**Background**

A state plant protection service treats crops on small, wet and terraced plots where tractors cannot go. Its crews now carry knapsack sprayers and walk through their own spray. The service needs a folding six-rotor spraying drone with a 10 L tank, which one trained operator can carry to the field edge by pickup, unfold and fly. It buys by tender for its district depots, 2,000 machines a year. Crews change often, so daily handling must need no tools.

**Goals**

- Carry and spray 10 L (10 kg) of liquid.
- Hover for at least 8 minutes with a full tank, with a fifth of the battery charge left.
- Give full thrust of at least twice the take-off weight.
- Spray at least 2 L/min through flat-fan tips to ISO 10625.
- Unfold, refill and change batteries without tools. The filler opening is to be at least 50 mm wide.

**Constraints**

- Take-off mass is at most 25 kg, the limit of the operators' licence class.
- Folded, the machine fits a pickup rack bay 1.05 m square and 560 mm high, standing on its own feet.
- A hard landing loads the landing gear with three times the take-off weight.
- It works in dust, drizzle and drifting spray, and is rinsed with a hose each evening.
- The maker is a moulder and assembler of small powered machines. It has no shop for laying up composites, and its moulds have no unscrewing cores.

# The design

**1. What the brief means in newtons and amperes**

- Take-off weight is 25 × 9.81 = 245 N, or 41 N per rotor in hover.
- I size the structure for 117 N of thrust on one rotor.
- A landing at three times the weight puts 736 N on the gear, or 184 N on each of four legs.
- Eight minutes of hover on four fifths of the charge sets the propeller and packs.

**2. Rotor circle and propellers**

The rotors stand 702 mm from the centre, so neighbours are also 702 mm apart. Propellers of 584 mm leave 118 mm between tips.

At about 3,800 rpm each propeller gives the 41 N of hover for an estimated 1.1 N m. Six take 6 × 1.1 × 398 rad/s = 2.6 kW at the shafts, or about 75 A from 44.4 V at 79% efficiency. The pump adds 2 A. Two 8 Ah packs then give 12.8 Ah / 77 A = 10 minutes.

A 450 mm propeller would suit shorter arms. Ideal hover power rises as the diameter falls, so it needs about 97 A and lasts under 8 minutes.

**3. Getting 2 m into a 1.05 m bay**

The open machine spans 1,404 + 584 = 1,988 mm, so the arms must fold.

- **Folding down loses.** With hinges 305 mm out, a pod would reach 397 + 39 = 436 mm below an arm axis that stands 434 mm above the floor. The nozzle tips, √(397² + 204²) = 446 mm from the hinge, would strike the floor too.
- **Folding level wins.** All six arms swing clockwise by 115° and each snaps into a clip on the next arm's root. With blades laid back along the arms, the plan is about 926 × 912 mm.

The price is an order of folding: an arm goes home only once the next has swung clear.

**4. A hinge pin that carries no flight load**

Thrust bends the joint with 117 N × 0.397 m = 46 N m. A side pivot alone would take this as a couple across a small fork. Instead a hand-turned sleeve, with a 40 mm thread of 3 mm pitch, draws two faces together in five turns.

Opening about the flange's edge asks about 46 / 0.0187 = 2.5 kN of the sleeve. Its 1.6 mm lip then bears about 14 MPa on average. At a friction of 0.2 that pull takes about 21 N m of turning, far more than a bare hand gives a 45 mm sleeve, so the faces part at full thrust. Each sleeve needs a fold-out hand lever some 100 mm long, which gives it at about 210 N. How the lever clears the hose and the fold, and what pull the nylon's creep leaves, have still to be worked out. An O-ring resists shaking loose. There is no second lock, so the sleeves belong on the pre-flight check. One that backs off in flight lets its arm fold, so the need for a lock that holds by itself is missed. Each sleeve needs a sprung catch that opens by thumb. Its pivot and spring have still to be worked out, and how it grips the notches in the sleeve's end yet clears the sleeve's 15 mm of travel and the fold.

Hinge halves and sleeve are glass-filled nylon. The sleeve's thread is cut after moulding, since there are no unscrewing cores.

**5. Two tubes per arm, held between two plates**

The inner tube is 6061-T6, 30 × 1.5 mm, because it is notched and tapped. At the clamp's outer edge it carries 117 × 0.574 = 67 N m, which is 74 MPa on its 912 mm³ section modulus. The hinge root's inner screw hole sees 54 N m, or 59 MPa, and about three times that at its edge: 177 MPa, under the alloy's yield of some 275 MPa. Fatigue there is still to be worked out. The outer tube is bought carbon fibre, 30 × 28 mm and 50 g. Aluminium of that size weighs 87 g, so six save 0.22 kg.

Die-cast clamp halves hold each inner tube between a 2 mm and a 1.5 mm aluminium plate. Pegs carry the in-plane force: 69.7 N m over 39.75 mm is 1.75 kN, or 46 MPa of shear in two 4.94 mm pegs.

The hinge root's socket holds the tube over 55 mm. At the propeller's own 113 N it carries 113 × 0.45 = 51 N m about its middle. Spread linearly, that is 6 × 51,000 / (30.2 × 55²) = 3.3 MPa at the ends. The peak is estimated at about 40 MPa and is to be tested.

**6. Motor, bearings and folding blades**

| Demand on each rotor | Provided |
|---|---|
| 1.1 N m in hover | 1.3 N m rated |
| 2.95 N m at 6,300 rpm | 3 N m peak |

The outrunner drives directly, so there is no reducer. The 10 mm shaft runs in two sealed 6900 bearings, and the lower one takes the thrust. The controller sits in the pod below, on a thermal pad over cooling ribs.

Each 38 g blade pulls about 2.0 kN at 6,300 rpm. A blade bolt held only in the hub would bend with 2,000 N × 6.5 mm = 13 N m, or 260 MPa in an 8 mm shoulder, which is above annealed 304's yield. A strap over both bolts makes this double shear and brings bending to about 100 MPa. The blade's eye, with its bosses, has some 126 mm² of net section and bears 16 MPa, with an estimated 50 MPa beside the hole and 39 MPa in the neck. Only a run of repeated starts can show its fatigue life.

**7. Liquid low, batteries between tank and body**

The tank lies between the legs, and the packs stand on it. Packs on the canopy's 503 mm crown would bring the height to 503 + 62 = 565 mm, over the 560 mm bay. Below the body they lift over a 10 mm lip and slide out rearward, once two straps and the plugs are undone.

The tank is rotationally moulded HDPE, a hollow form that needs no core. Its threaded necks are injection moulded between slides and spin-welded on, so their threads hold size. The filler bore is 58 mm.

**8. From sump to nozzle**

Liquid passes a strainer, a 12 V diaphragm pump and 8 mm hoses to a tee on each side. From there 6 mm hoses run under the arms. Four 015 tips at 2.8 bar pass 4 × 0.57 = 2.3 L/min. They hang under the side and rear rotors, on silicone sleeves that yield when knocked.

**9. Landing gear**

Legs of 18 × 1.5 mm aluminium tube lean 19°. The side component of 184 N is 60 N. Over 378 mm to the socket it makes 23 N m, or 77 MPa, with no help from the tank. Landing on one skid doubles that to 154 MPa, still below yield. Slit clamps hold the legs without play, and cross screws set the heights.

**10. Power and leads**

Full throttle draws an estimated 312 A, or 156 A per pack against 200 A available. The connectors bear 150 A, and 200 A for 10 s, so full throttle is for seconds only. The flight controller still needs a time limit on it. A circuit board joins the packs and feeds each arm through a 60 A fuse on its underside. Leads run inside the tubes with loose turns for the fold. Supply pairs are twisted to spare the compass.

**Making at 2,000 a year**

- Moulded: ASA shell and canopy; nylon hinges, blades and brackets, with draft.
- Die-cast: pods, motor bases, bells, hubs, clamps and leg sockets, then turned, bored or drilled for fits, holes and threads.
- Routed, or laser-cut and bent: plates, battery plate and pump bracket.
- Sawn, then drilled or slotted: aluminium tubes.
- Bought: motor kits, controllers, bearings, carbon tubes, packs, avionics, pump, nozzles and fittings.

**Assembly and service**

1. Fit the lower plate in the shell, then leg sockets and power board.
2. Build the arms on the bench, with looms inside. Push them through the shell's collars on to the lower clamps, then close the upper clamps and plate.
3. Balance the bells, build the motors and set them on the pods, which mates their plugs.
4. Fit legs, plug holders, the tank with its pump, the tank brackets and the skids.
5. Fit nozzles, avionics, gasket and canopy.
6. Fit the balanced propellers, then the packs.

Six screws open the canopy. The strainer comes out with the outlet cap.

**Check against the brief**

| Target | Verdict |
|---|---|
| 10 L of liquid | The tank holds about 10.2 L by estimate, but the full load is missed within the 25 kg limit, which leaves about 9 L |
| 25 kg at take-off | Missed: the budget was 14.7 kg empty, but the pieces come to about 15.2 kg before leads and hoses, so over 25.2 kg full. Fill to the 9 L mark and confirm by weighing. For the full 10 L, about 1 kg must come off the structure and fittings, not off the packs, whose two spare minutes rest on estimates. Which castings, plates and mouldings can lose it and still bear thrust and landing has to be worked out |
| 8 minutes of hover | 10 minutes by estimate; to be tested |
| Twice the weight in thrust | 6 × 113 / 245 = 2.8 by estimate; to be tested |
| 2 L/min, ISO tips | 2.3 L/min at 2.8 bar by the ratings of pump and tips; to be tested with the hoses' losses |
| Folded size | Met, 926 × 912 × 503 mm in a bay of 1,050 × 1,050 × 560 mm |
| No tools; 50 mm filler | Filler met, 58 mm; clips, straps, plugs and cap work by hand, but missed for the sleeves, which a bare hand cannot tighten enough until they have their levers |
| One operator | To be tried: over 15.2 kg to lift empty, or 11.2 kg without packs |
| Landing at three times the weight | To be tested; the leg tubes bear 77 MPa, but sockets, tees, tank brackets and lower plate are unproved |
| Dust, spray and rinsing | To be tested; motors are vented and drained, not sealed |
| 2,000 a year | Processes chosen for it; not costed |

Other points stay open. Peak motor torque has only 2% in hand, on an estimate. If the blades ask more, the controllers must cap it at 3 N m; twice the weight needs only 82 N, or 2.1 N m, per rotor. With the packs' protection boards alone, a short in one arm could burn its leads or stop all six rotors, so each rotor feed has its own 60 A fuse, which passes the 52 A of full throttle. A short made on the bench must show that it clears before the packs trip. There is no stop button: the radio disarms the motors, and pulling the red plugs isolates them. That takes a hand in under the blades, so a latching switch on the radio's handset locks the motors off, and the operator sets it before anyone reaches in to refill or to change packs. The flight controller has yet to be set to stop them too if the radio fails on the ground. No blade has yet been spun. Blades and hubs must first pass an overspeed run behind a guard, on a driven spindle at 7,560 rpm. That is a fifth over full throttle, and each blade then pulls 1.44 × 2.0 = 2.9 kN.

**Not yet safe beside a crew, and a litre short**

Three changes asked for above are not in the model that follows: the sleeves' catches, their levers and the lighter build. All hold up its release, the lighter build because the service needs its 10 L. So do the sleeves' creep, the fatigue of tubes and blades, the flight controller's two settings, the short on the bench and the overspeed run.

design.py (build123d, millimetres) builds the pieces and their assembly, and ends with product, the parts list, where each made piece names the folder of its shop programs. Its other words: bodies: what moves as one, the first standing still; joins: how the copies of a body hold; joints: a tree, each at 0 in the pose drawn; stops: copies that meet at the end of a range; cables: drawn only; order: each copy with the way it comes from, and how far; show: about six seconds of the product at work; carries: the load of its use; yearly: how many are made in a year; spec: the ratings, loads, sizes and flows of such a product; drives: what moves each axis; tools: tool points with their payload; balances: it walks, flies, swims or balances. Part 1 of 4:

FILE: design.py
"""Folding six-rotor crop sprayer with a 10 L tank. The nose points to -y; arm 1 points to +x, the others follow counter-clockwise."""
import functools
import math

from build123d import *


# ---- Layout
ROTOR_R = 702
ARM_Z = 434                      # body, hinge and pod heights count from the arm axis
ARM_ANGLES = (0, 60, 120, 180, 240, 300)
NOZZLE_ARMS = (0, 1, 2, 3)       # side and rear arms
ROTOR_POSE = (-83, 8, -8, 83, -14, 14)
TUBE_D = 30
M3_CLEAR, M4_CLEAR, M5_CLEAR, M6_CLEAR = 3.4, 4.5, 5.2, 6.6
DRAFT, CAST_DRAFT = 1, 2

# ---- Body shell and canopy
FACE_R, FACE_HALF = 137, 36      # the six flats that the arms pass through
NOSE_Y, FLANK_X, FLANK_Y = -163, 120, 74
RIM_Z, LEDGE_Z, BELLY_Z = 26, -30, -46
NOSE_DROP = 11                   # the seam falls toward the nose
SHELL_WALL, CANOPY_WALL = 2.4, 2.2
GASKET_T, GASKET_SQUEEZE, GASKET_W, SEAL_WASHER_T = 2.4, 1.2, 3.2, 0.5
WAIST_X, WAIST_Y = 66, 87        # the belly leaves room for the leg sockets
CANOPY_SCREW_R, CANOPY_SEAT_Z = 125, 33.5
# y, half width, height of the edge, height of the crown
HOOD = ((-161, 20, 14, 19), (-140, 50, 22, 34), (-112, 63, 37, 49), (-60, 66, 55, 64), (0, 65, 61, 69), (55, 59, 58, 65), (100, 49, 45, 52), (134, 38, 26, 30))
# The shoulders step down twice toward the tail; the last number is how far a step's inner end lies aft of its outer end
SHOULDER = ((-114, 56, 29, 32, 0), (-85, 80, 40, 50, 0), (-35, 104, 50, 64, 0), (-27, 105, 51, 65, 31), (-19, 105, 46, 59, 33), (34, 104, 45, 57, 0), (48, 86, 47, 55, 0),
            (90, 72, 39, 44, 0), (118, 54, 29, 31, 0))
COLLAR_D, COLLAR_L, COLLAR_HOLE = 43, 7, 35
TAIL_Y, LENS_DEPTH = 136.6, 3.2
TAIL_LIGHT_Z, TAIL_LIGHT_R, USB_Z, USB_D = 9, 11, -12, 10
NOSE_SCREW_X, NOSE_SCREW_Z = 28, 3
LEAD_Z, LEAD_HOLE, LEAD_Y, PUMP_LEAD_Y = -37, 8, 7, -30
PACK_LEAD_D, PUMP_LEAD_D, ARM_LEAD_D, SIGNAL_LEAD_D = 5.6, 4, 3.6, 2.2
TEE_SCREW_X = 116
LIMITER_D, LIMITER_POST_D = 8, 12   # metal sleeves take the leg screws' clamping load past the shell

# ---- Plates, clamps and electronics
LOWER_T, UPPER_T, CLAMP_H, CLAMP_GAP = 2, 1.5, 19, 0.5
CLAMP_R, CLAMP_HALF, CLAMP_WALL, CLAMP_RIB = 106, 22, 1.5, 2
CLAMP_SCREW_X, CLAMP_SCREW_Y, CLAMP_BOSS, CLAMP_GATE_Y = 18, 19.5, 6.4, 23.1
CLAMP_SCREWS = [(x, y) for x in (-CLAMP_SCREW_X, CLAMP_SCREW_X) for y in (-CLAMP_SCREW_Y, CLAMP_SCREW_Y)]
PEG_HOLE, PEG_H, PEGS = 5, 1.4, ((-CLAMP_SCREW_X, 0), (CLAMP_SCREW_X - 8, 0))
KEY_W, KEY_L = 4, 4              # a key in each saddle enters a notch in the tube's end
LOWER_WINDOW_R, LOWER_END_Y, STANDOFF_LAND = 77, 112, 6.5
PLATE_TOP, PLATE_BOTTOM = CLAMP_H + UPPER_T, -CLAMP_H - LOWER_T
PRESS_NUT_HOLE = {3: 4.2, 4: 6.4}
STANDOFF_H, BOARD_STANDOFF_H = 10, 6
DECK_T, DECK_HALF, DECK_SCREW = 1.5, 58, 50
BOARD_R, BOARD_T, BOARD_SCREW_R, SOCKET_R, PIN_PITCH = 48, 2, 46, 34, 7.2
BOARD_Z = -CLAMP_H + BOARD_STANDOFF_H
BATTERY_PAD_HOLE, PIN_HOLE = 4.6, 2.8
FUSE_X, FUSE_SIZE = 26, (11, 5, 4)                        # under the board, in line with the plus pin of each arm's socket
TAB_AHEAD, TAB_PITCH, TAB_HOLE = 6, 13.5, 1.8             # the anchor tabs of an XT60PW socket
BATTERY_PAD_X, PUMP_PAD_Y, SIGNAL_PAD_X, SIGNAL_PAD_Y, MODULE_PAD_Y = 14, -20, 12, -19.5, 22

# ---- Fold joint; x counts from the faces that butt. Its pieces are drawn with their tops toward -z, so the arms fold clockwise seen from above.
HINGE_R, INNER_TUBE_R, INNER_TUBE_WALL = 305, CLAMP_R - CLAMP_HALF, 1.5
ROOT_D, ROOT_L, ROOT_STOP, SPIGOT_L = 37, 80, 25, 15
ROOT_SEAT_D, ROOT_BUTTON_D = TUBE_D + 0.2, 11              # the socket is drilled out: parallel, with a bond line of 0.1 on a cut face
THREAD_D, THREAD_PITCH, THREAD_DEPTH, SLEEVE_TURNS = 40, 3, 1.2, 5   # a stub thread with 60 degree flanks
THREAD_PLAY, THREAD_START, GROOVE_TIP = 0.15, -14.6, 0.8
PIVOT_X, PIVOT_Y = -24, 25
FOLD, FOLD_END = 115, 118.2      # in the next arm's clip, and against that arm's spigot
FORK_GAP, FORK_PLAY, LUG_TOP, LUG_R, CLIP_SCREW_SINK = 18, 0.3, 15, 7.5, 1.5
TONGUE_Y, TONGUE_WEB_Y, TONGUE_GROOVE = 10, 14.4, 7
RING_X, RING_BORE, RING_CORD, RING_GROOVE_W, RING_GROOVE_D = 14, 35, 1.5, 2.1, 35.4   # an O-ring that keeps the sleeve from shaking loose
BUNG_R, BUNG_T, BUNG_SLIT = 90, 8, 1.2
PAIR_Z, PAIR_HALF = -4.5, 2.4                             # the supply pair, where it passes the bung
ARM_LEADS = ((-PAIR_HALF, PAIR_Z, ARM_LEAD_D), (PAIR_HALF, PAIR_Z, ARM_LEAD_D), (5, 3, SIGNAL_LEAD_D))   # y, z and diameter in the inner tube
FLANGE_D, FLANGE_L, SOCKET_D, SOCKET_L, OUTER_STOP = 37.5, 18, 34, 57, 3
BOND_D = TUBE_D + 0.15
SLEEVE_D, SLEEVE_FROM, SLEEVE_TO, SLEEVE_FLUTES = 45, -14, 27, 18
ROOT_SCREWS, ROOT_SCREW_L = (-64, -41), 6                 # blunt screws that end at the bore's wall, clear of the leads
ROOT_SEATS = {(0, 0, 1): 19.5, (0, 1, 0): 18.2, (0, -1, 0): 18.2}   # their heads stand on bosses on top, and on spot faces on both sides, under the stowed clip
TUBE_PIN_D, TUBE_PIN_L, TUBE_PIN_HEAD = 2.5, 3, 4.6       # ISO 8746 grooved pins, driven into the wet bond, end flush with the outer tube's bore
TUBE_PIN_X = SLEEVE_TO + SLEEVE_TURNS * THREAD_PITCH + TUBE_PIN_HEAD / 2
CLIP_T, CLIP_EYE, CLIP_SWING, CLIP_REACH, CLIP_MOUTH, CLIP_JAW = 10, 11.4, 145, 46, 28, 5.6

# ---- Motor pod; x counts from the rotor axis
POD_D, POD_BOTTOM, POD_TOP, POD_WALL, POD_FLOOR = 78, -17, 8, 2, 1.4
POD_SPLIT, POD_CLAMP_END, POD_TUBE_END, POD_BORE, POD_WAY = 0.5, -79, -41, TUBE_D + 0.06, 22
POD_CLAMP_SCREWS = [(x, y) for x in (-50, -71) for y in (-19.5, 19.5)]
POD_FLANGE, POD_GATE_FLAT, POD_RIBS = 23.8, 0.2, (-45, -60, -75)
POD_POST_R, POD_POST_SEAT, POD_SHELF = 33, -11.5, -10.5
POD_STUD_X, POD_STUD_HOLE = -60.5, 4                      # a stud in the clamp enters the tube and sets the rotor's axis upright
SHELF_HALF, FIN_ROWS, FIN_GAP = 18, (5.8, 10.3, 14.8), 3  # the controller's flat seat, and the cooling ribs under it
HEAT_PAD_T, HEAT_PAD_SQUEEZE = 1.5, 0.35                  # 23%, or 17 to 30% with the casting's 0.1; 0.23 K/W
CONTROLLER_Z = POD_SHELF + HEAT_PAD_T - HEAT_PAD_SQUEEZE  # the bosses that its ears are screwed down on
CONTROLLER_EARS, EAR_T = ((10.5, 21.5), (-10.5, -21.5)), 2
# The motor's plug is a cup that opens downward; it goes over a sealed spigot on the controller as the motor is set on the pod
PHASE_AT, PHASE_PITCH, PHASE_LEAD_D, PHASE_SPIGOT = (-6, 23), 6, 3.5, (18, 7)
PHASE_FOOT, PHASE_TOP, PHASE_NECK_TOP, PHASE_PLAY, PHASE_WALL = -3, 4, 11, 0.2, 1.8
PHASE_SEAL_Z, PHASE_GROOVE, PHASE_SEAL = 0, (0.9, 2), (1.4, 1.2)   # depth and width of the groove, and of the seal in it
LENS_X, LENS_Z, NOZZLE_SCREW_X = 28, -11, 12
POD_DRAINS = ((0, -26), (0, 26))
BASE_BOTTOM, BASE_FLOOR, BASE_TOP, TOWER_D, TOWER_TOP = 6.5, 9.1, 14, 30, 33
BASE_DRAINS, BASE_DRAIN_W = (112, 248), 5                 # notches in the rim let out what comes in by the bell's vents
STATOR_D, STATOR_Z, STATOR_H, WINDING_H, SLOTS, MAGNETS = 62, 17, 15, 2.6, 24, 28
BEARING_D, BEARING_W, SHAFT_D = 22, 6, 10                 # 6900-2RS
BEARING_SEAT, FLOATING_SEAT = BEARING_D - 0.01, BEARING_D + 0.02   # M7 below, where the thrust bears; G7 above
PRELOAD_GAP = 1                                           # a wave spring under the upper outer ring
BEARING_ZS = (8, TOWER_TOP - BEARING_W)
BELL_D, BELL_BOTTOM, BELL_TOP, YOKE_D, YOKE_TOP = 77, 15, 41, 73, 33
SHAFT_HEAD_D, SHAFT_HEAD_PLAY, SHAFT_TOP = 13, 0.02, 43.5 # the ground head centres the hub by its bored pilot
HUB_SCREWS = [(x, y) for x in (-5.5, 5.5) for y in (-11.5, 11.5)]
HUB_T, HUB_BOSS, HUB_POST_X, HUB_POST_Y, STRAP_SCREW_X = 3, 8, 12.5, 7, 9.8
BLADE_PIVOT, BLADE_LUG_T, BLADE_ROOT_R, BUSH_D = 25, 6, 12, 10
BLADE_ROOT_T, BLADE_BOSS_D = 12, 17
BLADE_GATE_FLAT = 0.5                                     # keeps the gate's stub on the eye clear of the hub's post
WASHER_T, STRAP_T, WAVE_GAP = 0.5, 2.5, 0.7               # a light wave spring sets the blade's friction
BLADE_Z = BELL_TOP + HUB_BOSS + WASHER_T + BLADE_ROOT_T / 2
STRAP_Z = BLADE_Z + BLADE_ROOT_T / 2 + WASHER_T + WAVE_GAP
BLADE_SWING, TRAILING_EDGE = 100, 0.9
# A 23 inch blade of 8.8 inch nominal pitch: 45 N at 4,000 rpm, 113 N and 2.95 N m at 6,300 rpm for the pair.
# It weighs 38 g and arches 5 mm at mid-span, so that its 2.0 kN of centrifugal pull takes off most of the thrust's bending. At full speed the glass-filled eye
# bears 15 MPa on its net section and 50 at most beside the hole, and the neck 39
# Rows: distance from the pivot, leading edge y and z, chord, pitch angle, thickness
BLADE = ((6, 10, 0, 20, 0, 5.7), (14, 10.8, 0.5, 23, 2, 6.3), (26, 12, 2.7, 29, 9, 6.2), (41, 15, 4.9, 41, 16, 5.2), (64, 18, 6.6, 52, 19, 4.2),
         (115, 17, 6.8, 49, 15, 3.2), (170, 13, 5.4, 39, 11, 2.5), (230, 8, 3.4, 28, 8.5, 1.8), (255, 4, 2.4, 21, 7.5, 1.5), (267, -5, -0.4, 9, 7, 1.2))

# ---- Nozzle drop
LINK_TOP, LINK_BOTTOM, ROD_TOP, ROD_BOTTOM, ROD_D = -23, -62, -44, -150, 13
HOSE_SLOT_Z, HOSE_SLOT_L, HOSE_SLOT_W = -73, 17, 7
VALVE_Z, NOZZLE_CAP_Z, TIP_Z = -165, -183, -204
BARB_FOOT, BARB_TOP = ROD_BOTTOM + 5, ROD_BOTTOM + 12
HOSE_Z, HOSE_TIE_RS, LINK_TIE_ZS = -27.5, (214, 596), (-33, -54)

# ---- Landing gear
LEG_D, LEG_WALL, LEG_LEAN, LEG_Y = 18, 1.5, 19, 62
LEG_FIT, LEG_BORE = LEG_D + 0.15, LEG_D + 0.05             # moulded seats, and the bored seats of the clamps
CLAMP_SLIT, CLAMP_EAR_T, CLAMP_EAR_X, CLAMP_EAR_END = 3, 4.5, 15, 18.5   # each leg is clamped in its socket, its tank bracket and its tee
SKID_X, SKID_Z, SKID_HALF, FOAM_D, FOAM_FROM = 240, 16, 250, 32, 88
LEG_FOOT, LEG_GAP = 12, 7        # from the skid's axis to the leg's end, and from its top to the ledge
SOCKET_SCREWS = ((-31, 0), (-9, -17), (-9, 17))           # from the leg's axis
SOCKET_T, SOCKET_DEPTH, SOCKET_BOLT, SOCKET_SLIT_L, SOCKET_PINCH = 4, 32, 22, 20, (6,)   # clamp screws count from the mouth
TEE_D, TEE_HALF, TEE_H, TEE_BOLT, TEE_SLIT_L, TEE_EAR_L, TEE_PINCH = 24, 19, 40, 29, 20, 12, 6
BRACKET_Z, BRACKET_T, BRACKET_BOLT, TANK_SCREW_X = 256, 4, 13, 129
BRACKET_DEPTH, BRACKET_PINCH = 26, (4.5, 14.5)
HOLDER_Z, HOLDER_D, HOLDER_HALF, PLUG_OFFSET, PLUG_PITCH, PLUG_D = 357, 23.4, 7, 23, 17, 11

# ---- Tank: a faceted core, grown all round by the corner radius
TANK_R, TANK_WALL, TANK_PARTING, TANK_HIP = 8, 3, 211, 223
TANK_HALF, TANK_KEEL_HALF, TANK_BOTTOM, TANK_RIDGE, TANK_TOP = 149, 56, 156, 311, 317
TANK_REAR, TANK_STEP_Z = 206, 200
FILLER_Y, TOWER_R, NECK_D, NECK_TOP, FILLER_D = -185, 40, 70, 338, 58
BAY_HALF, BAY_FRONT, BAY_Z = 88, -108, 285
SUMP_D, SUMP_Z, OUTLET_D, OUTLET_Z, OUTLET_BORE, OUTLET_SPIGOT = 54, 141, 32, 122, 24, 18
NECK_PILOT, NECK_FLANGE, NECK_FLANGE_T = 2, 5.5, 2          # wall of a neck's pilot, and width and thickness of the flange that is welded
CHANNEL_Z, CONTROLLER_Y, CONTROLLER_HOLES = 180, -84, 57
# Neck threads: depth, pitch, width of the crest, height of the first turn, radial play in the cap
FILLER_THREAD, OUTLET_THREAD, NECK_TURNS = (2, 5, 1, 322, 0.4), (1.5, 4, 0.9, 126.9, 0.25), 2
FILLER_RELIEF, OUTLET_RELIEF, CAP_TIP_PLAY = (-8, -3.4), (4.4, 8), 0.2   # where the caps' threads run out
CAP_D, CAP_H, CAP_WALL, CAP_SEAL_T = 90, 24, 2.4, 2
VENT_STEM_D, VENT_SKIRT_D, VENT_PORT_D, VENT_PORT_R, VENT_PORTS = 3, 15, 2, 4.6, 6   # 19 mm2 of ports over the umbrella
STRAINER_D, STRAINER_H, STRAINER_NUT, STRAINER_WALL = 20, 38, 6, 1.4
TICK_ZS = {1.5: 204, 2: 209, 3: 219, 4: 229, 5: 240, 6: 250, 7: 260, 8: 270, 9: 280, 9.5: 290, 10: 303}   # litres: height
BATTERY_SIZE, BATTERY_X = (80, 190, 62), 43                # 12S 8 Ah
BATTERY_PLATE_Z = BAY_Z + 3
BATTERY_PLATE_SCREWS = [(x, y) for x in (-62, 62) for y in (-99, 111)]
BATTERY_Y, BATTERY_PAD_T, BATTERY_PAD_W, BATTERY_PAD_YS = 6, 1, 14, (-82, 82)
TRAY_HALF, TRAY_ENDS, TRAY_BEND_R, TRAY_CORNER, EDGE_R = 86, (-106, 118), 2, 4, 1.2
LIP_HALF, LIP_H, LIP_PLAY, LIP_RELIEF = 48, 10, 1, 3                             # a lip at each end holds the packs lengthwise
STRAP_W, WEBBING_T, STRAP_YS = 25, 2, (-48, 48)
SLOT_PLAY, SLOT_R = 1.5, 2.2                                                     # M4 slots give so much each way for the tank's shrinkage
PUMP_WEB_Y, PUMP_WEB_HALF, PUMP_WEB_BOTTOM, SHEET_T, SHEET_CORNER = 98, 129, 152, 1.5, 4
PUMP_Y, PUMP_Z, PUMP_LIP_H, PUMP_FOOT_T = 140, 172, 18, 2.5
PUMP_BRACKET_SCREWS = [(x, PUMP_Y + y) for x in (-112, 112) for y in (-28, 28)]
PUMP_STUDS = [(x, y) for x in (-80, -16) for y in (-31, 31)]               # from the pump's head

SUB, CUT = Mode.SUBTRACT, Mode.INTERSECT
LOW = (Align.CENTER, Align.CENTER, Align.MIN)
UP, DOWN = (0, 0, 1), (0, 0, -1)


# ---- Features that many pieces share
def sin(a): return math.sin(math.radians(a))
def cos(a): return math.cos(math.radians(a))
def tan(a): return math.tan(math.radians(a))
def polar(r, a): return (r * cos(a), r * sin(a))
def swung(p, a): return (p[0] * cos(a) - p[1] * sin(a), p[0] * sin(a) + p[1] * cos(a))
def rect(x0, x1, y0, y1): return [(x0, y0), (x1, y0), (x1, y1), (x0, y1)]
def level(z): return Plane.XY.offset(z)
def across(y): return Plane.XZ.offset(-y)
def mirrored(half): return half + [(-x, y) for x, y in half[::-1] if abs(x) > 1e-6]


def keyed(long, wide, x=0, y=0):
    """A plug's outline, with one corner cut off."""
    return [(x + u, y + v) for u, v in ((-long / 2, -wide / 2), (long / 2, -wide / 2), (long / 2, wide / 6), (long / 2 - wide / 3, wide / 2), (-long / 2, wide / 2))]


def slot(x, y, angle=0):
    """The corners round an M4 slot that runs at this angle."""
    return [(x + u, y + v) for u, v in (swung(p, angle) for p in rect(-M4_CLEAR / 2 - SLOT_PLAY, M4_CLEAR / 2 + SLOT_PLAY, -M4_CLEAR / 2, M4_CLEAR / 2))]


def area(points):
    return sum(a[0] * b[1] - a[1] * b[0] for a, b in zip(points, points[1:] + points[:1])) / 2


def inset(points, by):
    """The polygon with every side moved inward."""
    out, by = [], math.copysign(1, area(points)) * by
    for a, p, b in zip(points[-1:] + points[:-1], points, points[1:] + points[:1]):
        u, v = (Vector(p) - Vector(a)).normalized(), (Vector(b) - Vector(p)).normalized()
        k = by / (1 + u.dot(v))
        out.append((p[0] - k * (u.Y + v.Y), p[1] + k * (u.X + v.X)))
    return out


def shape(points, plane=Plane.XY, radius=0):
    """A polygon as a sketch, with rounded corners if a radius is given."""
    points = list(points)
    with BuildSketch(plane) as sketch:
        Polygon(*(points if area(points) > 0 else points[::-1]), align=None)
        if radius:
            fillet(sketch.vertices(), radius)
    return sketch.sketch


def slab(points, plane, depth, draft=0, radius=0, both=False, mode=Mode.ADD):
    """Extrudes a polygon from its plane, to the side that the depth's sign gives; the draft narrows it."""
    for way in (1, -1) if both else (math.copysign(1, depth),):
        face = shape([(u, way * v) for u, v in points], Plane(plane.origin, plane.x_dir, plane.z_dir * way), radius)
        extrude(face, abs(depth), taper=draft, mode=mode)


def turned(profile, at=(0, 0, 0), way=UP, mode=Mode.ADD):
    """Revolves (radius, height) points about the line from at along way."""
    frame = Plane(at, z_dir=way)
    revolve(shape(profile, Plane(frame.origin, frame.x_dir, -frame.y_dir)), Axis(at, way), mode=mode)


def pin(at, way, d, length, draft=0, mode=Mode.ADD):
    """A round boss or hole of diameter d where it starts."""
    turned([(0, 0), (d / 2, 0), (d / 2 - length * tan(draft), length), (0, length)], at, way, mode)


def wound(plane, section, radius, pitch, turns):
    """A section in the XZ plane, wound right-handed about the plane's normal, a turn at a time."""
    with BuildPart() as turn:
        sweep(section, Edge.make_helix(pitch, pitch, radius), is_frenet=True)
    return [plane.offset(k * pitch).location * turn.part for k in range(turns)]


def thread_turns(plane, radius, tip, rise, pitch, turns):
    """A ridge or groove with 60 degree flanks. Its tip lies at radius; it widens outward if rise is positive."""
    section = [(radius + r, s * (tip / 2 + abs(r) * tan(30))) for r, s in ((0, -1), (rise, -1), (rise, 1), (0, 1))]
    return wound(plane, shape(section, Plane.XZ), radius, pitch, turns)


def ring(points):
    return Wire.make_polygon([Vector(p) for p in points])


def facets(*rings):
    """A solid with straight sides through closed rings of points."""
    return Solid.make_loft([ring(r) for r in rings], ruled=True)


def at_height(points, z):
    return [(x, y, z) for x, y in points]


# ---- Body
NOSE_BREAK = -FACE_R * sin(60)


def drop(y):
    """How far the seam lies below the rim at this y."""
    return NOSE_DROP * max(0, (NOSE_BREAK - y) / (NOSE_BREAK - NOSE_Y))


def outline(by=0, nose=True):
    """The body's plan at the rim, moved inward by so much."""
    flat = lambda a, *ys: [swung((FACE_R, y), a) for y in ys]
    front = [(0, NOSE_Y), *flat(-60, -FACE_HALF, 0, FACE_HALF)] if nose else flat(-60, -FACE_HALF, FACE_HALF)
    half = [*front, (FLANK_X, -FLANK_Y), (FLANK_X, -FACE_HALF - 4), *flat(0, -FACE_HALF + 3, FACE_HALF - 3), (FLANK_X, FACE_HALF + 4), (FLANK_X, FLANK_Y), *flat(60, -FACE_HALF, FACE_HALF)]
    return inset(mirrored(half), by)


def seam_ring(by, z, size=1):
    return [(x * size, y * size, z - drop(y0) * size ** 4) for (x, y), (_, y0) in zip(outline(by), outline())]


def over_seam(rise, reach=260):
    """All that lies above the seam, raised by so much."""
    z = RIM_Z + rise
    with BuildPart() as part:
        slab([(-reach, z - drop(-reach)), (NOSE_BREAK, z), (reach, z), (reach, 150), (-reach, 150)], Plane.YZ, 2 * reach)
    return Pos(-reach, 0, 0) * part.part


def tub(wall):
    """The shell's outer form, or the room inside a wall."""
    chin = mirrored([(0, NOSE_Y + 4), (35, -133), (96, -99), (104, -WAIST_Y), (WAIST_X, -WAIST_Y), (WAIST_X, WAIST_Y), (104, WAIST_Y), (96, 99), (35, 133)])
    x, y = WAIST_X - 0.5, WAIST_Y + 0.6
    keel = mirrored([(0, -140), (21, -125), (78, -96), (87, -y), (x, -y), (x, y), (87, y), (78, 96), (21, 122)])
    with BuildPart() as part:
        add(facets(at_height(outline(2.4 + wall), LEDGE_Z + wall), at_height(outline(0.9 + wall), LEDGE_Z + 2 + wall), at_height(outline(wall), RIM_Z + bool(wall))))
        add(facets(at_height(inset(keel, wall * 0.8), BELLY_Z + wall), at_height(inset(chin, wall * 0.8), LEDGE_Z + wall)))
    return part.part


def wall_r(z):
    """The radius of an arm's flat at this height."""
    return FACE_R - 0.9 * (RIM_Z - z) / (RIM_Z - LEDGE_Z - 2)


def leg_x(z):
    return SKID_X - (z - SKID_Z) * tan(LEG_LEAN)


LEG_TOP_X = leg_x(ARM_Z + LEDGE_Z)
LEG_BOLTS = [(sx * (LEG_TOP_X + x), sy * LEG_Y + y) for sx in (1, -1) for sy in (1, -1) for x, y in SOCKET_SCREWS]
LEAD_HOLES = [(1, -LEAD_Y), (1, LEAD_Y), (-1, -LEAD_Y), (-1, LEAD_Y), (1, PUMP_LEAD_Y), (-1, PUMP_LEAD_Y)]   # four pack leads, the pump's socket and the breather
TAIL_WINDOW = [(x, TAIL_LIGHT_Z + z) for x, z in (polar(TAIL_LIGHT_R, 60 * k) for k in range(6))]
TAIL_GROOVES = [rect(x - 1.5, x + 1.5, -24, -4) for x in (-27, -20, -13, 13, 20, 27)]


def nose_screw(side):
    """Where a blanking screw of the camera mount sits on the nose, and the way into the wall."""
    tip, corner = Vector(0, NOSE_Y), Vector(swung((FACE_R, -FACE_HALF), -60))
    run = (corner - tip).normalized()
    inward = Vector(-run.Y, run.X)
    p = tip + run * (NOSE_SCREW_X / run.X) + inward * (FACE_R - wall_r(NOSE_SCREW_Z))
    return Vector(side * p.X, p.Y, NOSE_SCREW_Z), Vector(side * inward.X, inward.Y, tan(0.95)).normalized()


def make_body_shell(drilled=True):
    with BuildPart() as part:
        add(tub(0))
        add(tub(SHELL_WALL), mode=SUB)
        add(over_seam(0), mode=SUB)
        floor = LEDGE_Z + SHELL_WALL
        with BuildPart():
            for x, y in LEG_BOLTS:                               # posts under the lower plate
                pin((x, y, floor - 0.5), UP, LIMITER_POST_D, PLATE_BOTTOM - floor + 0.5, DRAFT)
            for side in (1, -1):                                 # bosses for the hose tees
                pin((side * TEE_SCREW_X, 0, floor - 0.5), UP, 6.5, 6, DRAFT)
        with BuildPart(mode=SUB):
            for x, y in LEG_BOLTS:
                pin((x, y, PLATE_BOTTOM), DOWN, LIMITER_D - 0.06, 10)
            for side in (1, -1):
                pin((side * TEE_SCREW_X, 0, LEDGE_Z), UP, 2.3, 6.6)
            for a in ARM_ANGLES if drilled else (0, 180):
                pin((*polar(FACE_R - 5, a), 0), (*polar(1, a), 0), COLLAR_HOLE, 8)
            for side, y in LEAD_HOLES:
                pin((side * (WAIST_X - 4), y, LEAD_Z), (side, 0, 0), LEAD_HOLE, 6)
            slab(TAIL_WINDOW, across(TAIL_Y + 1), 6)
            pin((0, TAIL_Y - 5, USB_Z), (0, 1, 0), USB_D, 6)
            for groove in TAIL_GROOVES:
                slab(groove, across(TAIL_Y + 1), 2.4)
            for side in (1, -1) if drilled else ():
                at, way = nose_screw(side)
                pin(at - way, way, M3_CLEAR, 5)
    return part.part


def hood_section(y, half, edge, crown):
    flank = [Vector(half + 15, y, edge - 19), Vector(half, y, edge)]
    bow, ridge = Vector(half / 2, y, edge + 0.66 * (crown - edge)), Vector(0, y, crown)
    left = lambda p: Vector(-p.X, p.Y, p.Z)
    return Wire([Edge.make_line(*flank), Edge.make_three_point_arc(flank[1], bow, ridge), Edge.make_three_point_arc(ridge, left(bow), left(flank[1])),
                 Edge.make_line(left(flank[1]), left(flank[0])), Edge.make_line(left(flank[0]), flank[0])])


def canopy_top(wall):
    """The hood and the stepped shoulders beside it, lowered by a wall."""
    sink = lambda y: wall * (1 + 0.2 * (abs(y) > 90))
    with BuildPart() as part:
        add(Solid.make_loft([hood_section(y, half - 0.4 * wall, edge - sink(y), crown - sink(y)) for y, half, edge, crown in HOOD]))
        add(facets(at_height(outline(0.5 + 1.6 * wall), 0), at_height(outline(4 + 1.6 * wall), 80)), mode=CUT)
        halves = [[(half + 13 - 0.6 * wall, y, edge - 17), (half - 0.6 * wall, y, edge), (40, y + aft, crown)] for y, half, edge, crown, aft in SHOULDER]
        add(facets(*[[(s * x, y, z - 1.1 * wall) for s in (1, -1) for x, y, z in half[::s]] for half in halves]))
    return part.part


def canopy_form(wall):
    """The canopy's outer form, or the room under a wall."""
    with BuildPart() as part:
        add(facets(at_height(outline(-2.8 + wall), 0), seam_ring(-2.3 + wall, RIM_Z + 3 - wall / 2), seam_ring(1 + wall / 2, RIM_Z + 5 - wall),
                   seam_ring(0, RIM_Z + 10 - wall, 0.88), at_height([(x / 2, y / 2) for x, y in outline()], RIM_Z + 16 - wall)))
        add(canopy_top(wall))
    return part.part


def make_canopy():
    with BuildPart() as part:
        add(canopy_form(0))
        add(over_seam(-2.5), mode=CUT)
        with BuildPart(mode=SUB):
            add(facets(at_height(outline(3.9), 0), seam_ring(4.4, RIM_Z + 3.2), seam_ring(0, RIM_Z + 10 - CANOPY_WALL, 0.88),
                       at_height([(x / 2, y / 2) for x, y in outline()], RIM_Z + 16 - CANOPY_WALL)))
            add(canopy_top(CANOPY_WALL))
            with BuildPart(mode=SUB):                            # bosses that stand on the upper plate's standoffs
                for a in ARM_ANGLES:
                    pin((*polar(CANOPY_SCREW_R, a), PLATE_TOP + STANDOFF_H), UP, 10.5, 25, -DRAFT)
        with BuildPart(mode=SUB):                                # the rebate that holds the gasket
            add(facets(at_height(outline(-0.9), 0), at_height(outline(-0.3), 30)))
            add(over_seam(GASKET_T), mode=SUB)
        with BuildPart(mode=SUB):
            for a in ARM_ANGLES:
                pin((*polar(CANOPY_SCREW_R, a), CANOPY_SEAT_Z), UP, 7.3, 25, -DRAFT)
                pin((*polar(CANOPY_SCREW_R, a), CANOPY_SEAT_Z), DOWN, M3_CLEAR, 3)
    return part.part


def make_canopy_gasket():
    """Closed-cell silicone sponge, drawn at its free height: rim and canopy squeeze it by a third"""
    with BuildPart() as part:
        slab(outline(0), level(0), 40)
        slab(outline(GASKET_W), level(0), 40, mode=SUB)
        add(over_seam(-GASKET_SQUEEZE / 2), mode=CUT)
        add(over_seam(GASKET_T + GASKET_SQUEEZE / 2), mode=SUB)
    return part.part


def make_arm_collar():
    """A ribbed rubber ring along x that seals the tube in the shell's wall."""
    bore, neck, r = TUBE_D / 2 - 0.2, COLLAR_HOLE / 2 + 0.2, COLLAR_D / 2
    with BuildPart() as part:
        turned([(bore, -4), (neck - 0.8, -4), (neck, -3), (neck, 0), (r, 0), (r - 0.3, COLLAR_L - 2), (r - 2.5, COLLAR_L), (bore + 0.8, COLLAR_L), (bore, COLLAR_L - 1)], way=(1, 0, 0))
        with BuildSketch(Plane.YZ.offset(1.5)):
            with PolarLocations(r, 36):
                Rectangle(1.6, 1.5)
        extrude(amount=COLLAR_L, mode=SUB)
    return part.part


def make_tail_lens():
    """A hexagonal cap in the tail window, its face toward +z."""
    hexagon = lambda r: [polar(r, 60 * k) for k in range(6)]
    with BuildPart() as part:
        add(facets(at_height(hexagon(TAIL_LIGHT_R + 2), 0), at_height(hexagon(TAIL_LIGHT_R + 1.98), 1), at_height(hexagon(TAIL_LIGHT_R + 0.8), 2.4)))
        slab(hexagon(TAIL_LIGHT_R - 0.1), Plane.XY, -LENS_DEPTH, DRAFT)
        slab(hexagon(TAIL_LIGHT_R - 1.9), level(-LENS_DEPTH), LENS_DEPTH + 0.6, 3, mode=SUB)
    return part.part


def on_arms(spots):
    """Points of an arm's clamp, on all six arms."""
    return [swung((CLAMP_R + x, y), a) for a in ARM_ANGLES for x, y in spots]


def quartered(points):
    return [[(sx * x, sy * y) for x, y in points] for sx in (1, -1) for sy in (1, -1)]


CLAMP_HOLES, PEG_HOLES, STOP_HOLES = on_arms(CLAMP_SCREWS), on_arms(PEGS), on_arms([(0, 0)])
BOARD_HOLES = [polar(BOARD_SCREW_R, a) for a in (30, 150, 210, 330)]
DECK_HOLES = [(x, y) for x in (-DECK_SCREW, DECK_SCREW) for y in (-DECK_SCREW, DECK_SCREW)]
CANOPY_HOLES = [polar(CANOPY_SCREW_R, a) for a in ARM_ANGLES]


def lower_outline():
    """The body's plan, cut back between the front arms and between the rear arms."""
    half = [p for p in outline(4.6, nose=False) if p[0] > 0]
    return mirrored([(20, -LOWER_END_Y), *half, (20, LOWER_END_Y)])


def lower_window():
    """A hexagon that leaves a closed ring through the clamps, with a tongue for each of the board's standoffs."""
    corner = LOWER_WINDOW_R / cos(30)
    tongue = [(corner - STANDOFF_LAND * tan(30), -STANDOFF_LAND), (BOARD_SCREW_R - STANDOFF_LAND, -STANDOFF_LAND)]
    tongue += [(x, -y) for x, y in tongue[::-1]]
    return mirrored([(0, -corner), *[swung(p, a) for a in (-30, 30) for p in tongue], (0, corner)])


PLATES = {
    "lower plate": dict(t=LOWER_T, outline=lower_outline(), windows=[lower_window()],
                        holes={PRESS_NUT_HOLE[3]: CLAMP_HOLES + BOARD_HOLES, PEG_HOLE: PEG_HOLES, PRESS_NUT_HOLE[4]: LEG_BOLTS}),
    "upper plate": dict(t=UPPER_T, outline=outline(4, nose=False), windows=[[polar(66, a) for a in ARM_ANGLES], rect(-14, 14, 88, 120), rect(-14, 14, -100, -84), *quartered([(78, 36), (108, 36), (108, 72), (92, 88), (72, 56)])],
                        holes={M3_CLEAR: CLAMP_HOLES + STOP_HOLES, PRESS_NUT_HOLE[3]: DECK_HOLES + CANOPY_HOLES, PEG_HOLE: PEG_HOLES}),
    "controller deck": dict(t=DECK_T, outline=rect(-DECK_HALF, DECK_HALF, -DECK_HALF, DECK_HALF), windows=[rect(-16, 16, -18, 18), rect(-40, 40, -53, -39), rect(-42, 46, 34, 46)],
                            holes={M3_CLEAR: DECK_HOLES}),
}
PLATE_CORNER = 3.5


def make_plate(name):
    plate = PLATES[name]
    with BuildPart() as part:
        slab(plate["outline"], Plane.XY, plate["t"], radius=PLATE_CORNER)
        for window in plate["windows"]:
            slab(window, Plane.XY, plate["t"], radius=PLATE_CORNER, mode=SUB)
        for d, places in plate["holes"].items():
            with Locations(*places):
                Cylinder(d / 2, plate["t"], align=LOW, mode=SUB)
    return part.part


def make_lower_plate(): return make_plate("lower plate")
def make_upper_plate(): return make_plate("upper plate")
def make_controller_deck(): return make_plate("controller deck")


BOARD_OUTLINE = [polar(BOARD_R / cos(30), a + 30) for a in ARM_ANGLES]


def make_power_board():
    """Joins the two packs in parallel and feeds arms, pump and power module"""
    with BuildPart() as part:
        slab(BOARD_OUTLINE, Plane.XY, BOARD_T)
        with Locations(*BOARD_HOLES):
            Cylinder(1.6, BOARD_T, align=LOW, mode=SUB)
        with GridLocations(2 * BATTERY_PAD_X, 2 * LEAD_Y, 2, 2):
            Cylinder(BATTERY_PAD_HOLE / 2, BOARD_T, align=LOW, mode=SUB)
        with Locations(*[swung((SOCKET_R, s * PIN_PITCH / 2), a) for a in ARM_ANGLES for s in (1, -1)]):
            Cylinder(PIN_HOLE / 2, BOARD_T, align=LOW, mode=SUB)
        with Locations(*[swung((SOCKET_R + TAB_AHEAD, s * TAB_PITCH / 2), a) for a in ARM_ANGLES for s in (1, -1)]):
            Cylinder(TAB_HOLE / 2, BOARD_T, align=LOW, mode=SUB)
    return part.part


def make_arm_clamp(drilled=True):
    """Half a saddle for the tube along x. Its back lies on a plate at z = -CLAMP_H, where two pegs locate it and take the arm's shear"""
    r, height = TUBE_D / 2, CLAMP_H - CLAMP_GAP
    with BuildPart() as part:
        pin((-CLAMP_HALF - 1, 0, 0), (1, 0, 0), TUBE_D + 2 * CLAMP_WALL, 2 * CLAMP_HALF + 2)
        slab(rect(-CLAMP_HALF, CLAMP_HALF, -TUBE_D, TUBE_D), level(-CLAMP_GAP), -height, DRAFT, mode=CUT)
        slab(rect(-CLAMP_SCREW_X, CLAMP_SCREW_X, -CLAMP_SCREW_Y, CLAMP_SCREW_Y), level(-CLAMP_GAP), -CLAMP_RIB, CAST_DRAFT)
        slab(rect(-4, 4, CLAMP_SCREW_Y - 1, CLAMP_GATE_Y), level(-CLAMP_GAP), -CLAMP_RIB, CAST_DRAFT)   # where the gate is trimmed
        slab(rect(-CLAMP_SCREW_X, CLAMP_SCREW_X, -CLAMP_RIB / 2, CLAMP_RIB / 2), level(-CLAMP_H), CLAMP_H - r, -CAST_DRAFT)
        for x in (-CLAMP_SCREW_X, CLAMP_SCREW_X):
            slab(rect(x - CLAMP_RIB / 2, x + CLAMP_RIB / 2, -CLAMP_SCREW_Y, CLAMP_SCREW_Y), level(-CLAMP_H), height, -DRAFT)
        for x, y in CLAMP_SCREWS:
            pin((x, y, -CLAMP_H), UP, CLAMP_BOSS, height, -DRAFT)
        for x, y in (*PEGS, (0, 0)):
            pin((x, y, -CLAMP_H), UP, CLAMP_BOSS, CLAMP_H - r + 0.2, -CAST_DRAFT)
        pin((-CLAMP_HALF - 1, 0, 0), (1, 0, 0), TUBE_D, 2 * CLAMP_HALF + 2, mode=SUB)
        slab(rect(0.5 - CLAMP_HALF, KEY_L - CLAMP_HALF, 0.04 - KEY_W / 2, KEY_W / 2 - 0.04), level(-r - 0.3), INNER_TUBE_WALL + 0.3, CAST_DRAFT)
        for x, y in PEGS:
            turned([(0, 0), (PEG_HOLE / 2 - 0.03, 0), (PEG_HOLE / 2 - 0.06, PEG_H - 0.3), (PEG_HOLE / 2 - 0.36, PEG_H), (0, PEG_H)], (x, y, -CLAMP_H), DOWN)
        for x, y in (*CLAMP_SCREWS, (0, 0)) if drilled else ():
            pin((x, y, -CLAMP_H), UP, M3_CLEAR, height, mode=SUB)
    return part.part


# ---- Arm
INNER_TUBE_L = HINGE_R - ROOT_STOP - INNER_TUBE_R
OUTER_TUBE_L = ROTOR_R + POD_TUBE_END - 0.5 - HINGE_R - OUTER_STOP
INNER_TUBE_TAPS = [(CLAMP_R - INNER_TUBE_R, UP)] + [(HINGE_R + x - INNER_TUBE_R, way) for way in ROOT_SEATS for x in ROOT_SCREWS]   # M3: the stop screw and the hinge's six screws


def make_inner_tube():
    with BuildPart() as part:
        with BuildSketch(Plane.YZ):
            Circle(TUBE_D / 2)
            Circle(TUBE_D / 2 - INNER_TUBE_WALL, mode=SUB)
        extrude(amount=INNER_TUBE_L)
        slab(rect(0, KEY_L, -KEY_W / 2, KEY_W / 2), Plane.XY, TUBE_D, both=True, mode=SUB)
        for x, way in INNER_TUBE_TAPS:
            pin((x, 0, 0), way, 3, TUBE_D, mode=SUB)
    return part.part


def make_tube_bung():
    """Along x. It keeps water from running down the tube into the body, and grips the leads, which snap in by slits that the tube then squeezes shut"""
    r = TUBE_D / 2 - INNER_TUBE_WALL
    with BuildPart() as part:
        turned([(0, 0), (r + 0.6, 0), (r + 0.5, BUNG_T - 2), (r - 0.8, BUNG_T), (0, BUNG_T)], way=(1, 0, 0))
        for y, z, d in ARM_LEADS:
            pin((0, y, z), (1, 0, 0), d, BUNG_T, mode=SUB)
            slab([swung(p, math.degrees(math.atan2(z, y))) for p in rect(math.hypot(y, z), r + 1, -BUNG_SLIT / 2, BUNG_SLIT / 2)], Plane.YZ, BUNG_T, mode=SUB)
    return part.part


def make_outer_tube():
    with BuildPart() as part:
        turned(rect(TUBE_D / 2 - 1, TUBE_D / 2, 0, OUTER_TUBE_L), way=(1, 0, 0))
        pin((TUBE_PIN_X - OUTER_STOP, -TUBE_D, 0), (0, 1, 0), TUBE_PIN_D, 2 * TUBE_D, mode=SUB)
        pin((ROTOR_R + POD_STUD_X - HINGE_R - OUTER_STOP, 0, 0), DOWN, POD_STUD_HOLE, TUBE_D, mode=SUB)
    return part.part


# Bores as (radius, x): the tubes are bonded into them
ROOT_BORE = [(0, -ROOT_L), (ROOT_SEAT_D / 2 + 0.6, -ROOT_L), (ROOT_SEAT_D / 2 - 0.2, -ROOT_L + 1.2), (ROOT_SEAT_D / 2 - 0.7, -ROOT_STOP), (13.5, -ROOT_STOP), (13.5, -ROOT_STOP + 2.5), (15.38, -ROOT_STOP + 3), (15.6, 0), (0, 0)]
ARM_BORE = [(0, 0), (13.5, 0), (13.5, OUTER_STOP), (BOND_D / 2, OUTER_STOP), (BOND_D / 2 + 0.48, SOCKET_L - 0.5), (BOND_D / 2 + 0.75, SOCKET_L), (0, SOCKET_L)]

def make_hinge_root(drilled=True):
    """The fixed half: tube socket, threaded spigot, and a fork on each side for the fold pivot (+y) and the clip (-y).
    The socket is deep enough to carry the arm's 51 N m by bearing alone, at about 40 MPa; the primed bond takes up the play, and the screws back it against twist and pull."""
    r, thread, bond = ROOT_D / 2, THREAD_D / 2, BOND_D / 2
    with BuildPart() as part:
        turned([(0, -ROOT_L), (r - 1, -ROOT_L), (r - 0.4, -ROOT_L + 0.6), (r - 0.4, -ROOT_L + 5), (r, -ROOT_L + 5.4), (r, -SPIGOT_L + 1), (thread, -SPIGOT_L + 2.5), (thread, -1.4), (thread - 1.4, 0), (0, 0)], way=(1, 0, 0))
        for turn in thread_turns(Plane.YZ.offset(THREAD_START), thread - THREAD_DEPTH, GROOVE_TIP, THREAD_DEPTH + 0.2, THREAD_PITCH, SLEEVE_TURNS + 1):
            add(turn, mode=SUB)
        for s in (1, -1):
            for z, way in ((FORK_GAP / 2, 1), (-FORK_GAP / 2, -1)):
                lug = [(PIVOT_X - 24, s * 8), (PIVOT_X + 8, s * 8), (PIVOT_X + LUG_R, s * (PIVOT_Y + LUG_R)), (PIVOT_X - LUG_R + 2, s * (PIVOT_Y + LUG_R))]
                slab(lug, level(z), way * (LUG_TOP - FORK_GAP / 2), DRAFT, radius=4.5)
                for pocket in ([(-41, 15.4), (-31.3, 15.4), (-32.6, 26)], [(-29.3, 15.4), (-18.5, 15.4), (-18.5, 19.4), (-29.5, 19.4)]):
                    slab([(x, s * y) for x, y in pocket], level(way * LUG_TOP), -way * 3.4, 2, mode=SUB)
            pin((PIVOT_X, s * PIVOT_Y, -LUG_TOP), UP, M5_CLEAR if s > 0 else M4_CLEAR, 2 * LUG_TOP, mode=SUB)
        pin((PIVOT_X, -PIVOT_Y, -LUG_TOP), UP, 8.2, CLIP_SCREW_SINK, 2, SUB)
        for x in ROOT_SCREWS:
            pin((x, 0, -bond), DOWN, 8.4, ROOT_SEATS[UP] - bond, 3)
            for way, seat in ROOT_SEATS.items():
                pin(Vector(x, 0, 0) - Vector(way) * seat, -Vector(way), 7.4, 1, -3, SUB)
                pin((x, 0, 0), -Vector(way), M3_CLEAR, seat, mode=SUB)
        pin((sum(ROOT_SCREWS) / 2, 0, -bond + 1), DOWN, ROOT_BUTTON_D, r - bond + 1.6, 3)
        turned(ROOT_BORE, way=(1, 0, 0), mode=SUB)
        if drilled:
            pin((-ROOT_L, 0, 0), (1, 0, 0), ROOT_SEAT_D, ROOT_L - ROOT_STOP, mode=SUB)
        slab(rect(-ROOT_STOP - 0.5, 1, -FORK_GAP / 2, FORK_GAP / 2), across(0), -PIVOT_Y, mode=SUB)   # the slot for the tongue
    return part.part


TONGUE_CORE = [(PIVOT_X - 16, 0), (0, 0), (0, TONGUE_WEB_Y), (PIVOT_X + 8, TONGUE_WEB_Y), (PIVOT_X + 5, ROOT_D / 2), (PIVOT_X - 16, ROOT_D / 2)]


def make_hinge_arm(drilled=True):
    """The moving half: the flange that the sleeve draws on, the tube socket and the channel tongue that reaches back to the pivot."""
    flange, socket, high, back = FLANGE_D / 2, SOCKET_D / 2, (FORK_GAP - FORK_PLAY) / 2, PIVOT_X - 0.5
    with BuildPart() as part:
        slab(rect(back, 1, TONGUE_Y - 1, flange + 1), Plane.XY, high, DRAFT, both=True)
        pin((back, 0, 0), (1, 0, 0), FLANGE_D, 30, mode=CUT)
        slab([(back, TONGUE_WEB_Y), (SLEEVE_FROM - 1.2, TONGUE_WEB_Y), (SLEEVE_FROM - 1.2, flange - 0.5), (PIVOT_X + 4, PIVOT_Y - 3), (back, PIVOT_Y - 3)], Plane.XY, high, DRAFT, both=True)
        slab(rect(back - 1, 2, 0, TONGUE_Y), Plane.XY, FORK_GAP, both=True, mode=SUB)
        for way in (UP, DOWN):
            pin((PIVOT_X, PIVOT_Y, 0), way, 12.4, high, DRAFT)
            pin((PIVOT_X, PIVOT_Y, 0), way, M5_CLEAR - 0.6, high, -DRAFT, SUB)
        groove = [(flange, RING_X - RING_GROOVE_W / 2), (RING_GROOVE_D / 2, RING_X - RING_GROOVE_W / 2), (RING_GROOVE_D / 2, RING_X + RING_GROOVE_W / 2), (flange, RING_X + RING_GROOVE_W / 2)]
        turned([(0, 0), (flange - 0.6, 0), (flange, 0.6), *groove, (flange, FLANGE_L), (socket, FLANGE_L), (socket, SOCKET_L - 2), (socket - 0.4, SOCKET_L), (0, SOCKET_L)], way=(1, 0, 0))
        with BuildPart(mode=SUB):
            turned(ARM_BORE, way=(1, 0, 0))
            slab(rect(0, OUTER_STOP, TONGUE_Y, flange), Plane.XY, flange, both=True, mode=SUB)   # the wall that backs the tongue
        slab(TONGUE_CORE, Plane.XY, TONGUE_GROOVE / 2, both=True, mode=SUB)
        if drilled:
            pin((PIVOT_X, PIVOT_Y, -high), UP, M5_CLEAR, 2 * high, mode=SUB)
            pin((TUBE_PIN_X, -SOCKET_D, 0), (0, 1, 0), TUBE_PIN_D, 2 * SOCKET_D, mode=SUB)
    return part.part


SLEEVE_BORE, SLEEVE_TIP, SLEEVE_RELIEF = THREAD_D - 2 * (THREAD_DEPTH - THREAD_PLAY), 0.9, (0.5, 5.5)
RING_LEAD_L, RING_LEAD_H = 2, 0.5                                # the ramp that takes the O-ring into the plain bore
SLEEVE_PHASE = THREAD_START - THREAD_PITCH / 2 + 0.1           # its flanks bear on the spigot's when it is tight


def make_lock_sleeve(turned_out=True):
    """Along x: the thread at its mouth, and a lip at the far end that draws on the flange. The thread is cut, not moulded"""
    r, bore, lip, floor = SLEEVE_D / 2, SLEEVE_BORE / 2, SOCKET_D / 2 + 0.15, THREAD_D / 2 + THREAD_PLAY
    inside = ([(lip, FLANGE_L), (bore, FLANGE_L), (bore, SLEEVE_RELIEF[1] + RING_LEAD_L), (bore + RING_LEAD_H, SLEEVE_RELIEF[1]), (floor + 0.1, SLEEVE_RELIEF[1]),
               (floor + 0.1, SLEEVE_RELIEF[0]), (bore, SLEEVE_RELIEF[0]), (bore, SLEEVE_FROM + 1.4), (bore + 1.4, SLEEVE_FROM)]
              if turned_out else [(lip, FLANGE_L), (bore - 0.6, FLANGE_L - 0.3), (bore - 0.2, SLEEVE_FROM)])
    with BuildPart() as part:
        turned([(r, SLEEVE_FROM), (r - 0.5, SLEEVE_TO - 7), (r - 1.6, SLEEVE_TO - 5), (r - 1.8, SLEEVE_TO - 1), (r - 2.8, SLEEVE_TO), (lip + 0.1, SLEEVE_TO), *inside], way=(1, 0, 0))
        for turn in thread_turns(Plane.YZ.offset(SLEEVE_PHASE), floor, SLEEVE_TIP, -THREAD_DEPTH - 0.2, THREAD_PITCH, SLEEVE_TURNS + 1) if turned_out else ():
            add(turn, mode=SUB)
        flute = facets([(SLEEVE_FROM + 5, y, z) for y, z in rect(-1.5, 1.5, r - 0.7, r + 1)], [(SLEEVE_TO - 4, y, z) for y, z in rect(-1.9, 1.9, r - 1.4, r + 1)])
        notch = facets([(SLEEVE_TO - 3.2, y, z) for y, z in rect(-1.2, 1.2, r - 2.4, r)], [(SLEEVE_TO + 1, y, z) for y, z in rect(-1.35, 1.35, r - 2.6, r)])
        add([Rot(360 / SLEEVE_FLUTES * k, 0, 0) * cut for k in range(SLEEVE_FLUTES) for cut in (flute, notch)], mode=SUB)
    return part.part


def make_arm_clip():
    """Pivots about z; the ribbed C at +x snaps over the neighbouring arm's folded tube, with jaws of about 50 N/mm."""
    half, high, bore, reach = CLIP_T / 2, FORK_GAP / 2, TUBE_D / 2, PIVOT_Y - ROOT_D / 2
    with BuildPart() as part:
        pin((0, 0, -high), UP, CLIP_EYE, FORK_GAP)
        slab([(2, -high + 0.4), (22, -high + 0.4), (CLIP_REACH - 9, -13), (CLIP_REACH - 9, 13), (22, high - 0.4), (2, high - 0.4)], Plane.XZ, half, DRAFT, both=True)
        for s in (1, -1):
            pin((CLIP_REACH, 0, 0), (0, s, 0), TUBE_D + 2 * CLIP_JAW, half, DRAFT)
            pin((CLIP_REACH, 0, 0), (0, s, 0), TUBE_D, half + 1, -DRAFT, SUB)
            cells = [[(CLIP_REACH + x, z) for x, z in (polar(bore + 2, a), polar(bore + CLIP_JAW - 1.8, a), polar(bore + CLIP_JAW - 1.8, a + 16), polar(bore + 2, a + 16))] for a in (76, 98, 120)]
            for pocket in (rect(5.5, 13, 0.9, 6.6), rect(14.8, 21, 0.9, 6.6), [(22.8, 0.9), (28.3, 0.9), (29.4, 6), (30.6, 8.6), (22.8, 7.1)], *cells):
                for up in (1, -1):
                    slab([(x, up * z) for x, z in pocket], across(s * half), s * (half - 1.2), 2, mode=SUB)
        throat = CLIP_REACH + math.sqrt(bore ** 2 - (CLIP_MOUTH / 2) ** 2)
        slab([(CLIP_REACH, -CLIP_MOUTH / 2), (throat + 0.6, -CLIP_MOUTH / 2), (throat + 3, -bore), (throat + 3, -25), (80, -25), (80, 25), (throat + 3, 25), (throat + 3, bore),
              (throat + 0.6, CLIP_MOUTH / 2), (CLIP_REACH, CLIP_MOUTH / 2)], Plane.XZ, half + 1, -DRAFT, both=True, mode=SUB)
        slab([swung((-x, -y), -CLIP_SWING) for x, y in ((2, 4), (4.5, reach), (8, reach), (8.4, reach - 2), (4, -2))], Plane.XY, 4, both=True)   # meets the root when swung out
        slab(rect(21, 22.8, -2, 2), across(-half + 0.5), reach - half + 0.5)   # rests on the root when stowed
        pin((0, 0, -high), UP, M4_CLEAR - 0.2, FORK_GAP, mode=SUB)
    return part.part


# ---- Motor pod
POD_POST_ANGLES = (45, 135, 225, 315)
POD_POSTS = [polar(POD_POST_R, a) for a in POD_POST_ANGLES]


def clamp_half(way):
    """One half of the pod's tube clamp, above (1) or below (-1) the split, with three ribs and its screw bosses."""
    with BuildPart() as part:
        turned([(r, x) for x, r in [(POD_CLAMP_END, 0), (POD_CLAMP_END, 16.5), (POD_CLAMP_END + 1, 17), (POD_TUBE_END + (6 if way < 0 else 1.5), 17), (POD_TUBE_END + (6 if way < 0 else 1.5), 0)]], way=(1, 0, 0))
        for x in POD_RIBS:
            turned([(0, x - 3), (16.5, x - 3), (18.2, x - 1.8), (18.2, x + 1.8), (16.5, x + 3), (0, x + 3)], way=(1, 0, 0))
        slab(rect(POD_CLAMP_END, POD_TUBE_END + (9 if way < 0 else 1.5), -30, 30), level(way * POD_SPLIT), way * 20, CAST_DRAFT, mode=CUT)
        for x, y in POD_CLAMP_SCREWS:
            pin((x, y, way * POD_SPLIT), (0, 0, way), 8.4, 9, CAST_DRAFT)
            slab(rect(x - 4, x + 4, y * 0.6, y), level(way * POD_SPLIT), way * 8.5, CAST_DRAFT)
        slab(rect(POD_CLAMP_END + 4, POD_TUBE_END - 2, -19.5, 19.5), level(way * POD_SPLIT), way * 2.5, CAST_DRAFT)
        slab(rect(POD_CLAMP_SCREWS[-1][0], POD_CLAMP_SCREWS[0][0], -POD_FLANGE, POD_FLANGE), level(way * POD_SPLIT), way * 2.5, DRAFT)
    return part.part


def tube_seat():
    """The clamp's bore, the shoulder that the tube ends on, and the way for the leads."""
    with BuildPart() as part:
        turned([(0, POD_CLAMP_END - 1), (POD_BORE / 2, POD_CLAMP_END - 1), (POD_BORE / 2, POD_TUBE_END), (POD_WAY / 2, POD_TUBE_END), (POD_WAY / 2, POD_TUBE_END + 8), (0, POD_TUBE_END + 8)], way=(1, 0, 0))
    return part.part


def make_pod_housing(tapped=True):
    """The cup under the motor that holds and cools its controller, with the lower half of the tube clamp."""
    r, inner, floor, shelf = POD_D / 2, POD_D / 2 - POD_WALL, POD_BOTTOM + POD_FLOOR, POD_SHELF
    with BuildPart() as part:
        turned([(0, POD_BOTTOM), (r - 3.5, POD_BOTTOM), (r - 0.45, POD_BOTTOM + 4), (r, -POD_SPLIT), (r - 0.3, POD_TOP), (0, POD_TOP)])
        add(clamp_half(-1))
        flat = r - POD_GATE_FLAT                                 # where the gate is trimmed
        slab([(flat - 0.12, -POD_SPLIT - 11), (r + 1, -POD_SPLIT - 11), (r + 1, 10.5), (flat - 0.12, 10.5), (flat, -POD_SPLIT)], Plane.XZ, 10, both=True, mode=SUB)
        slab(rect(LENS_X, r + 9, -40, 40), level(LENS_Z), -10, -CAST_DRAFT, mode=SUB)
        with BuildPart(mode=SUB):
            turned([(0, floor), (inner - 3, floor), (inner - 0.8, floor + 3), (inner - 0.1, POD_TOP), (0, POD_TOP)])
            slab(rect(LENS_X - POD_WALL, r + 9, -40, 40), level(LENS_Z + POD_WALL), -10, -CAST_DRAFT, mode=SUB)
            for a in POD_POST_ANGLES:
                slab([swung(p, a) for p in rect(POD_POST_R - 4, r + 5, -4, 4)], level(BASE_BOTTOM), -23, -CAST_DRAFT, radius=3.8, mode=SUB)
            slab(rect(-r, r, -SHELF_HALF, SHELF_HALF), level(shelf), -6, -3, mode=SUB)
            for x, y in CONTROLLER_EARS:
                pin((x, y, CONTROLLER_Z), DOWN, 7.6, 7, -3, SUB)
        depth = shelf - POD_FLOOR - POD_BOTTOM
        for y in [s * row for row in FIN_ROWS for s in (1, -1)]:
            slab(rect(-math.sqrt((inner - 3) ** 2 - (abs(y) + 1) ** 2), LENS_X - 2.5, y - FIN_GAP / 2, y + FIN_GAP / 2), level(POD_BOTTOM), depth, 3, radius=1.2, mode=SUB)
        for x0, x1 in ((3.5 - inner, -NOZZLE_SCREW_X - 4), (4 - NOZZLE_SCREW_X, NOZZLE_SCREW_X - 4), (NOZZLE_SCREW_X + 4, LENS_X - 2.5)):
            slab(rect(x0, x1, -2.6, 2.6), level(POD_BOTTOM), depth, 3, radius=1.2, mode=SUB)
        add(tube_seat(), mode=SUB)
        stud = POD_STUD_HOLE / 2 - 0.03
        turned([(0, -0.3), (stud, -0.3), (stud - 0.04, 0.9), (stud - 0.34, 1.2), (0, 1.2)], (POD_STUD_X, 0, -POD_BORE / 2))
        slab(rect(-r - 2, -r + 6, -POD_WAY / 2, POD_WAY / 2), level(-POD_SPLIT), 10, -CAST_DRAFT, mode=SUB)
        slab(rect(LENS_X + 2.5, LENS_X + 6.5, -7, 7), level(LENS_Z), POD_WALL, -3, mode=SUB)
        for x, y in POD_POSTS:
            pin((x, y, POD_POST_SEAT), DOWN, 6, 6, -CAST_DRAFT, SUB)
        if tapped:
            for x, y in POD_POSTS:
                pin((x, y, POD_POST_SEAT), UP, M3_CLEAR, 20, mode=SUB)
            for x, y in POD_DRAINS:
                pin((x, y, POD_BOTTOM), UP, M3_CLEAR, POD_WALL, mode=SUB)
            for x, y in [*POD_CLAMP_SCREWS, *CONTROLLER_EARS, (-NOZZLE_SCREW_X, 0), (NOZZLE_SCREW_X, 0)]:
                pin((x, y, 0), DOWN, 3, 20, mode=SUB)
    return part.part
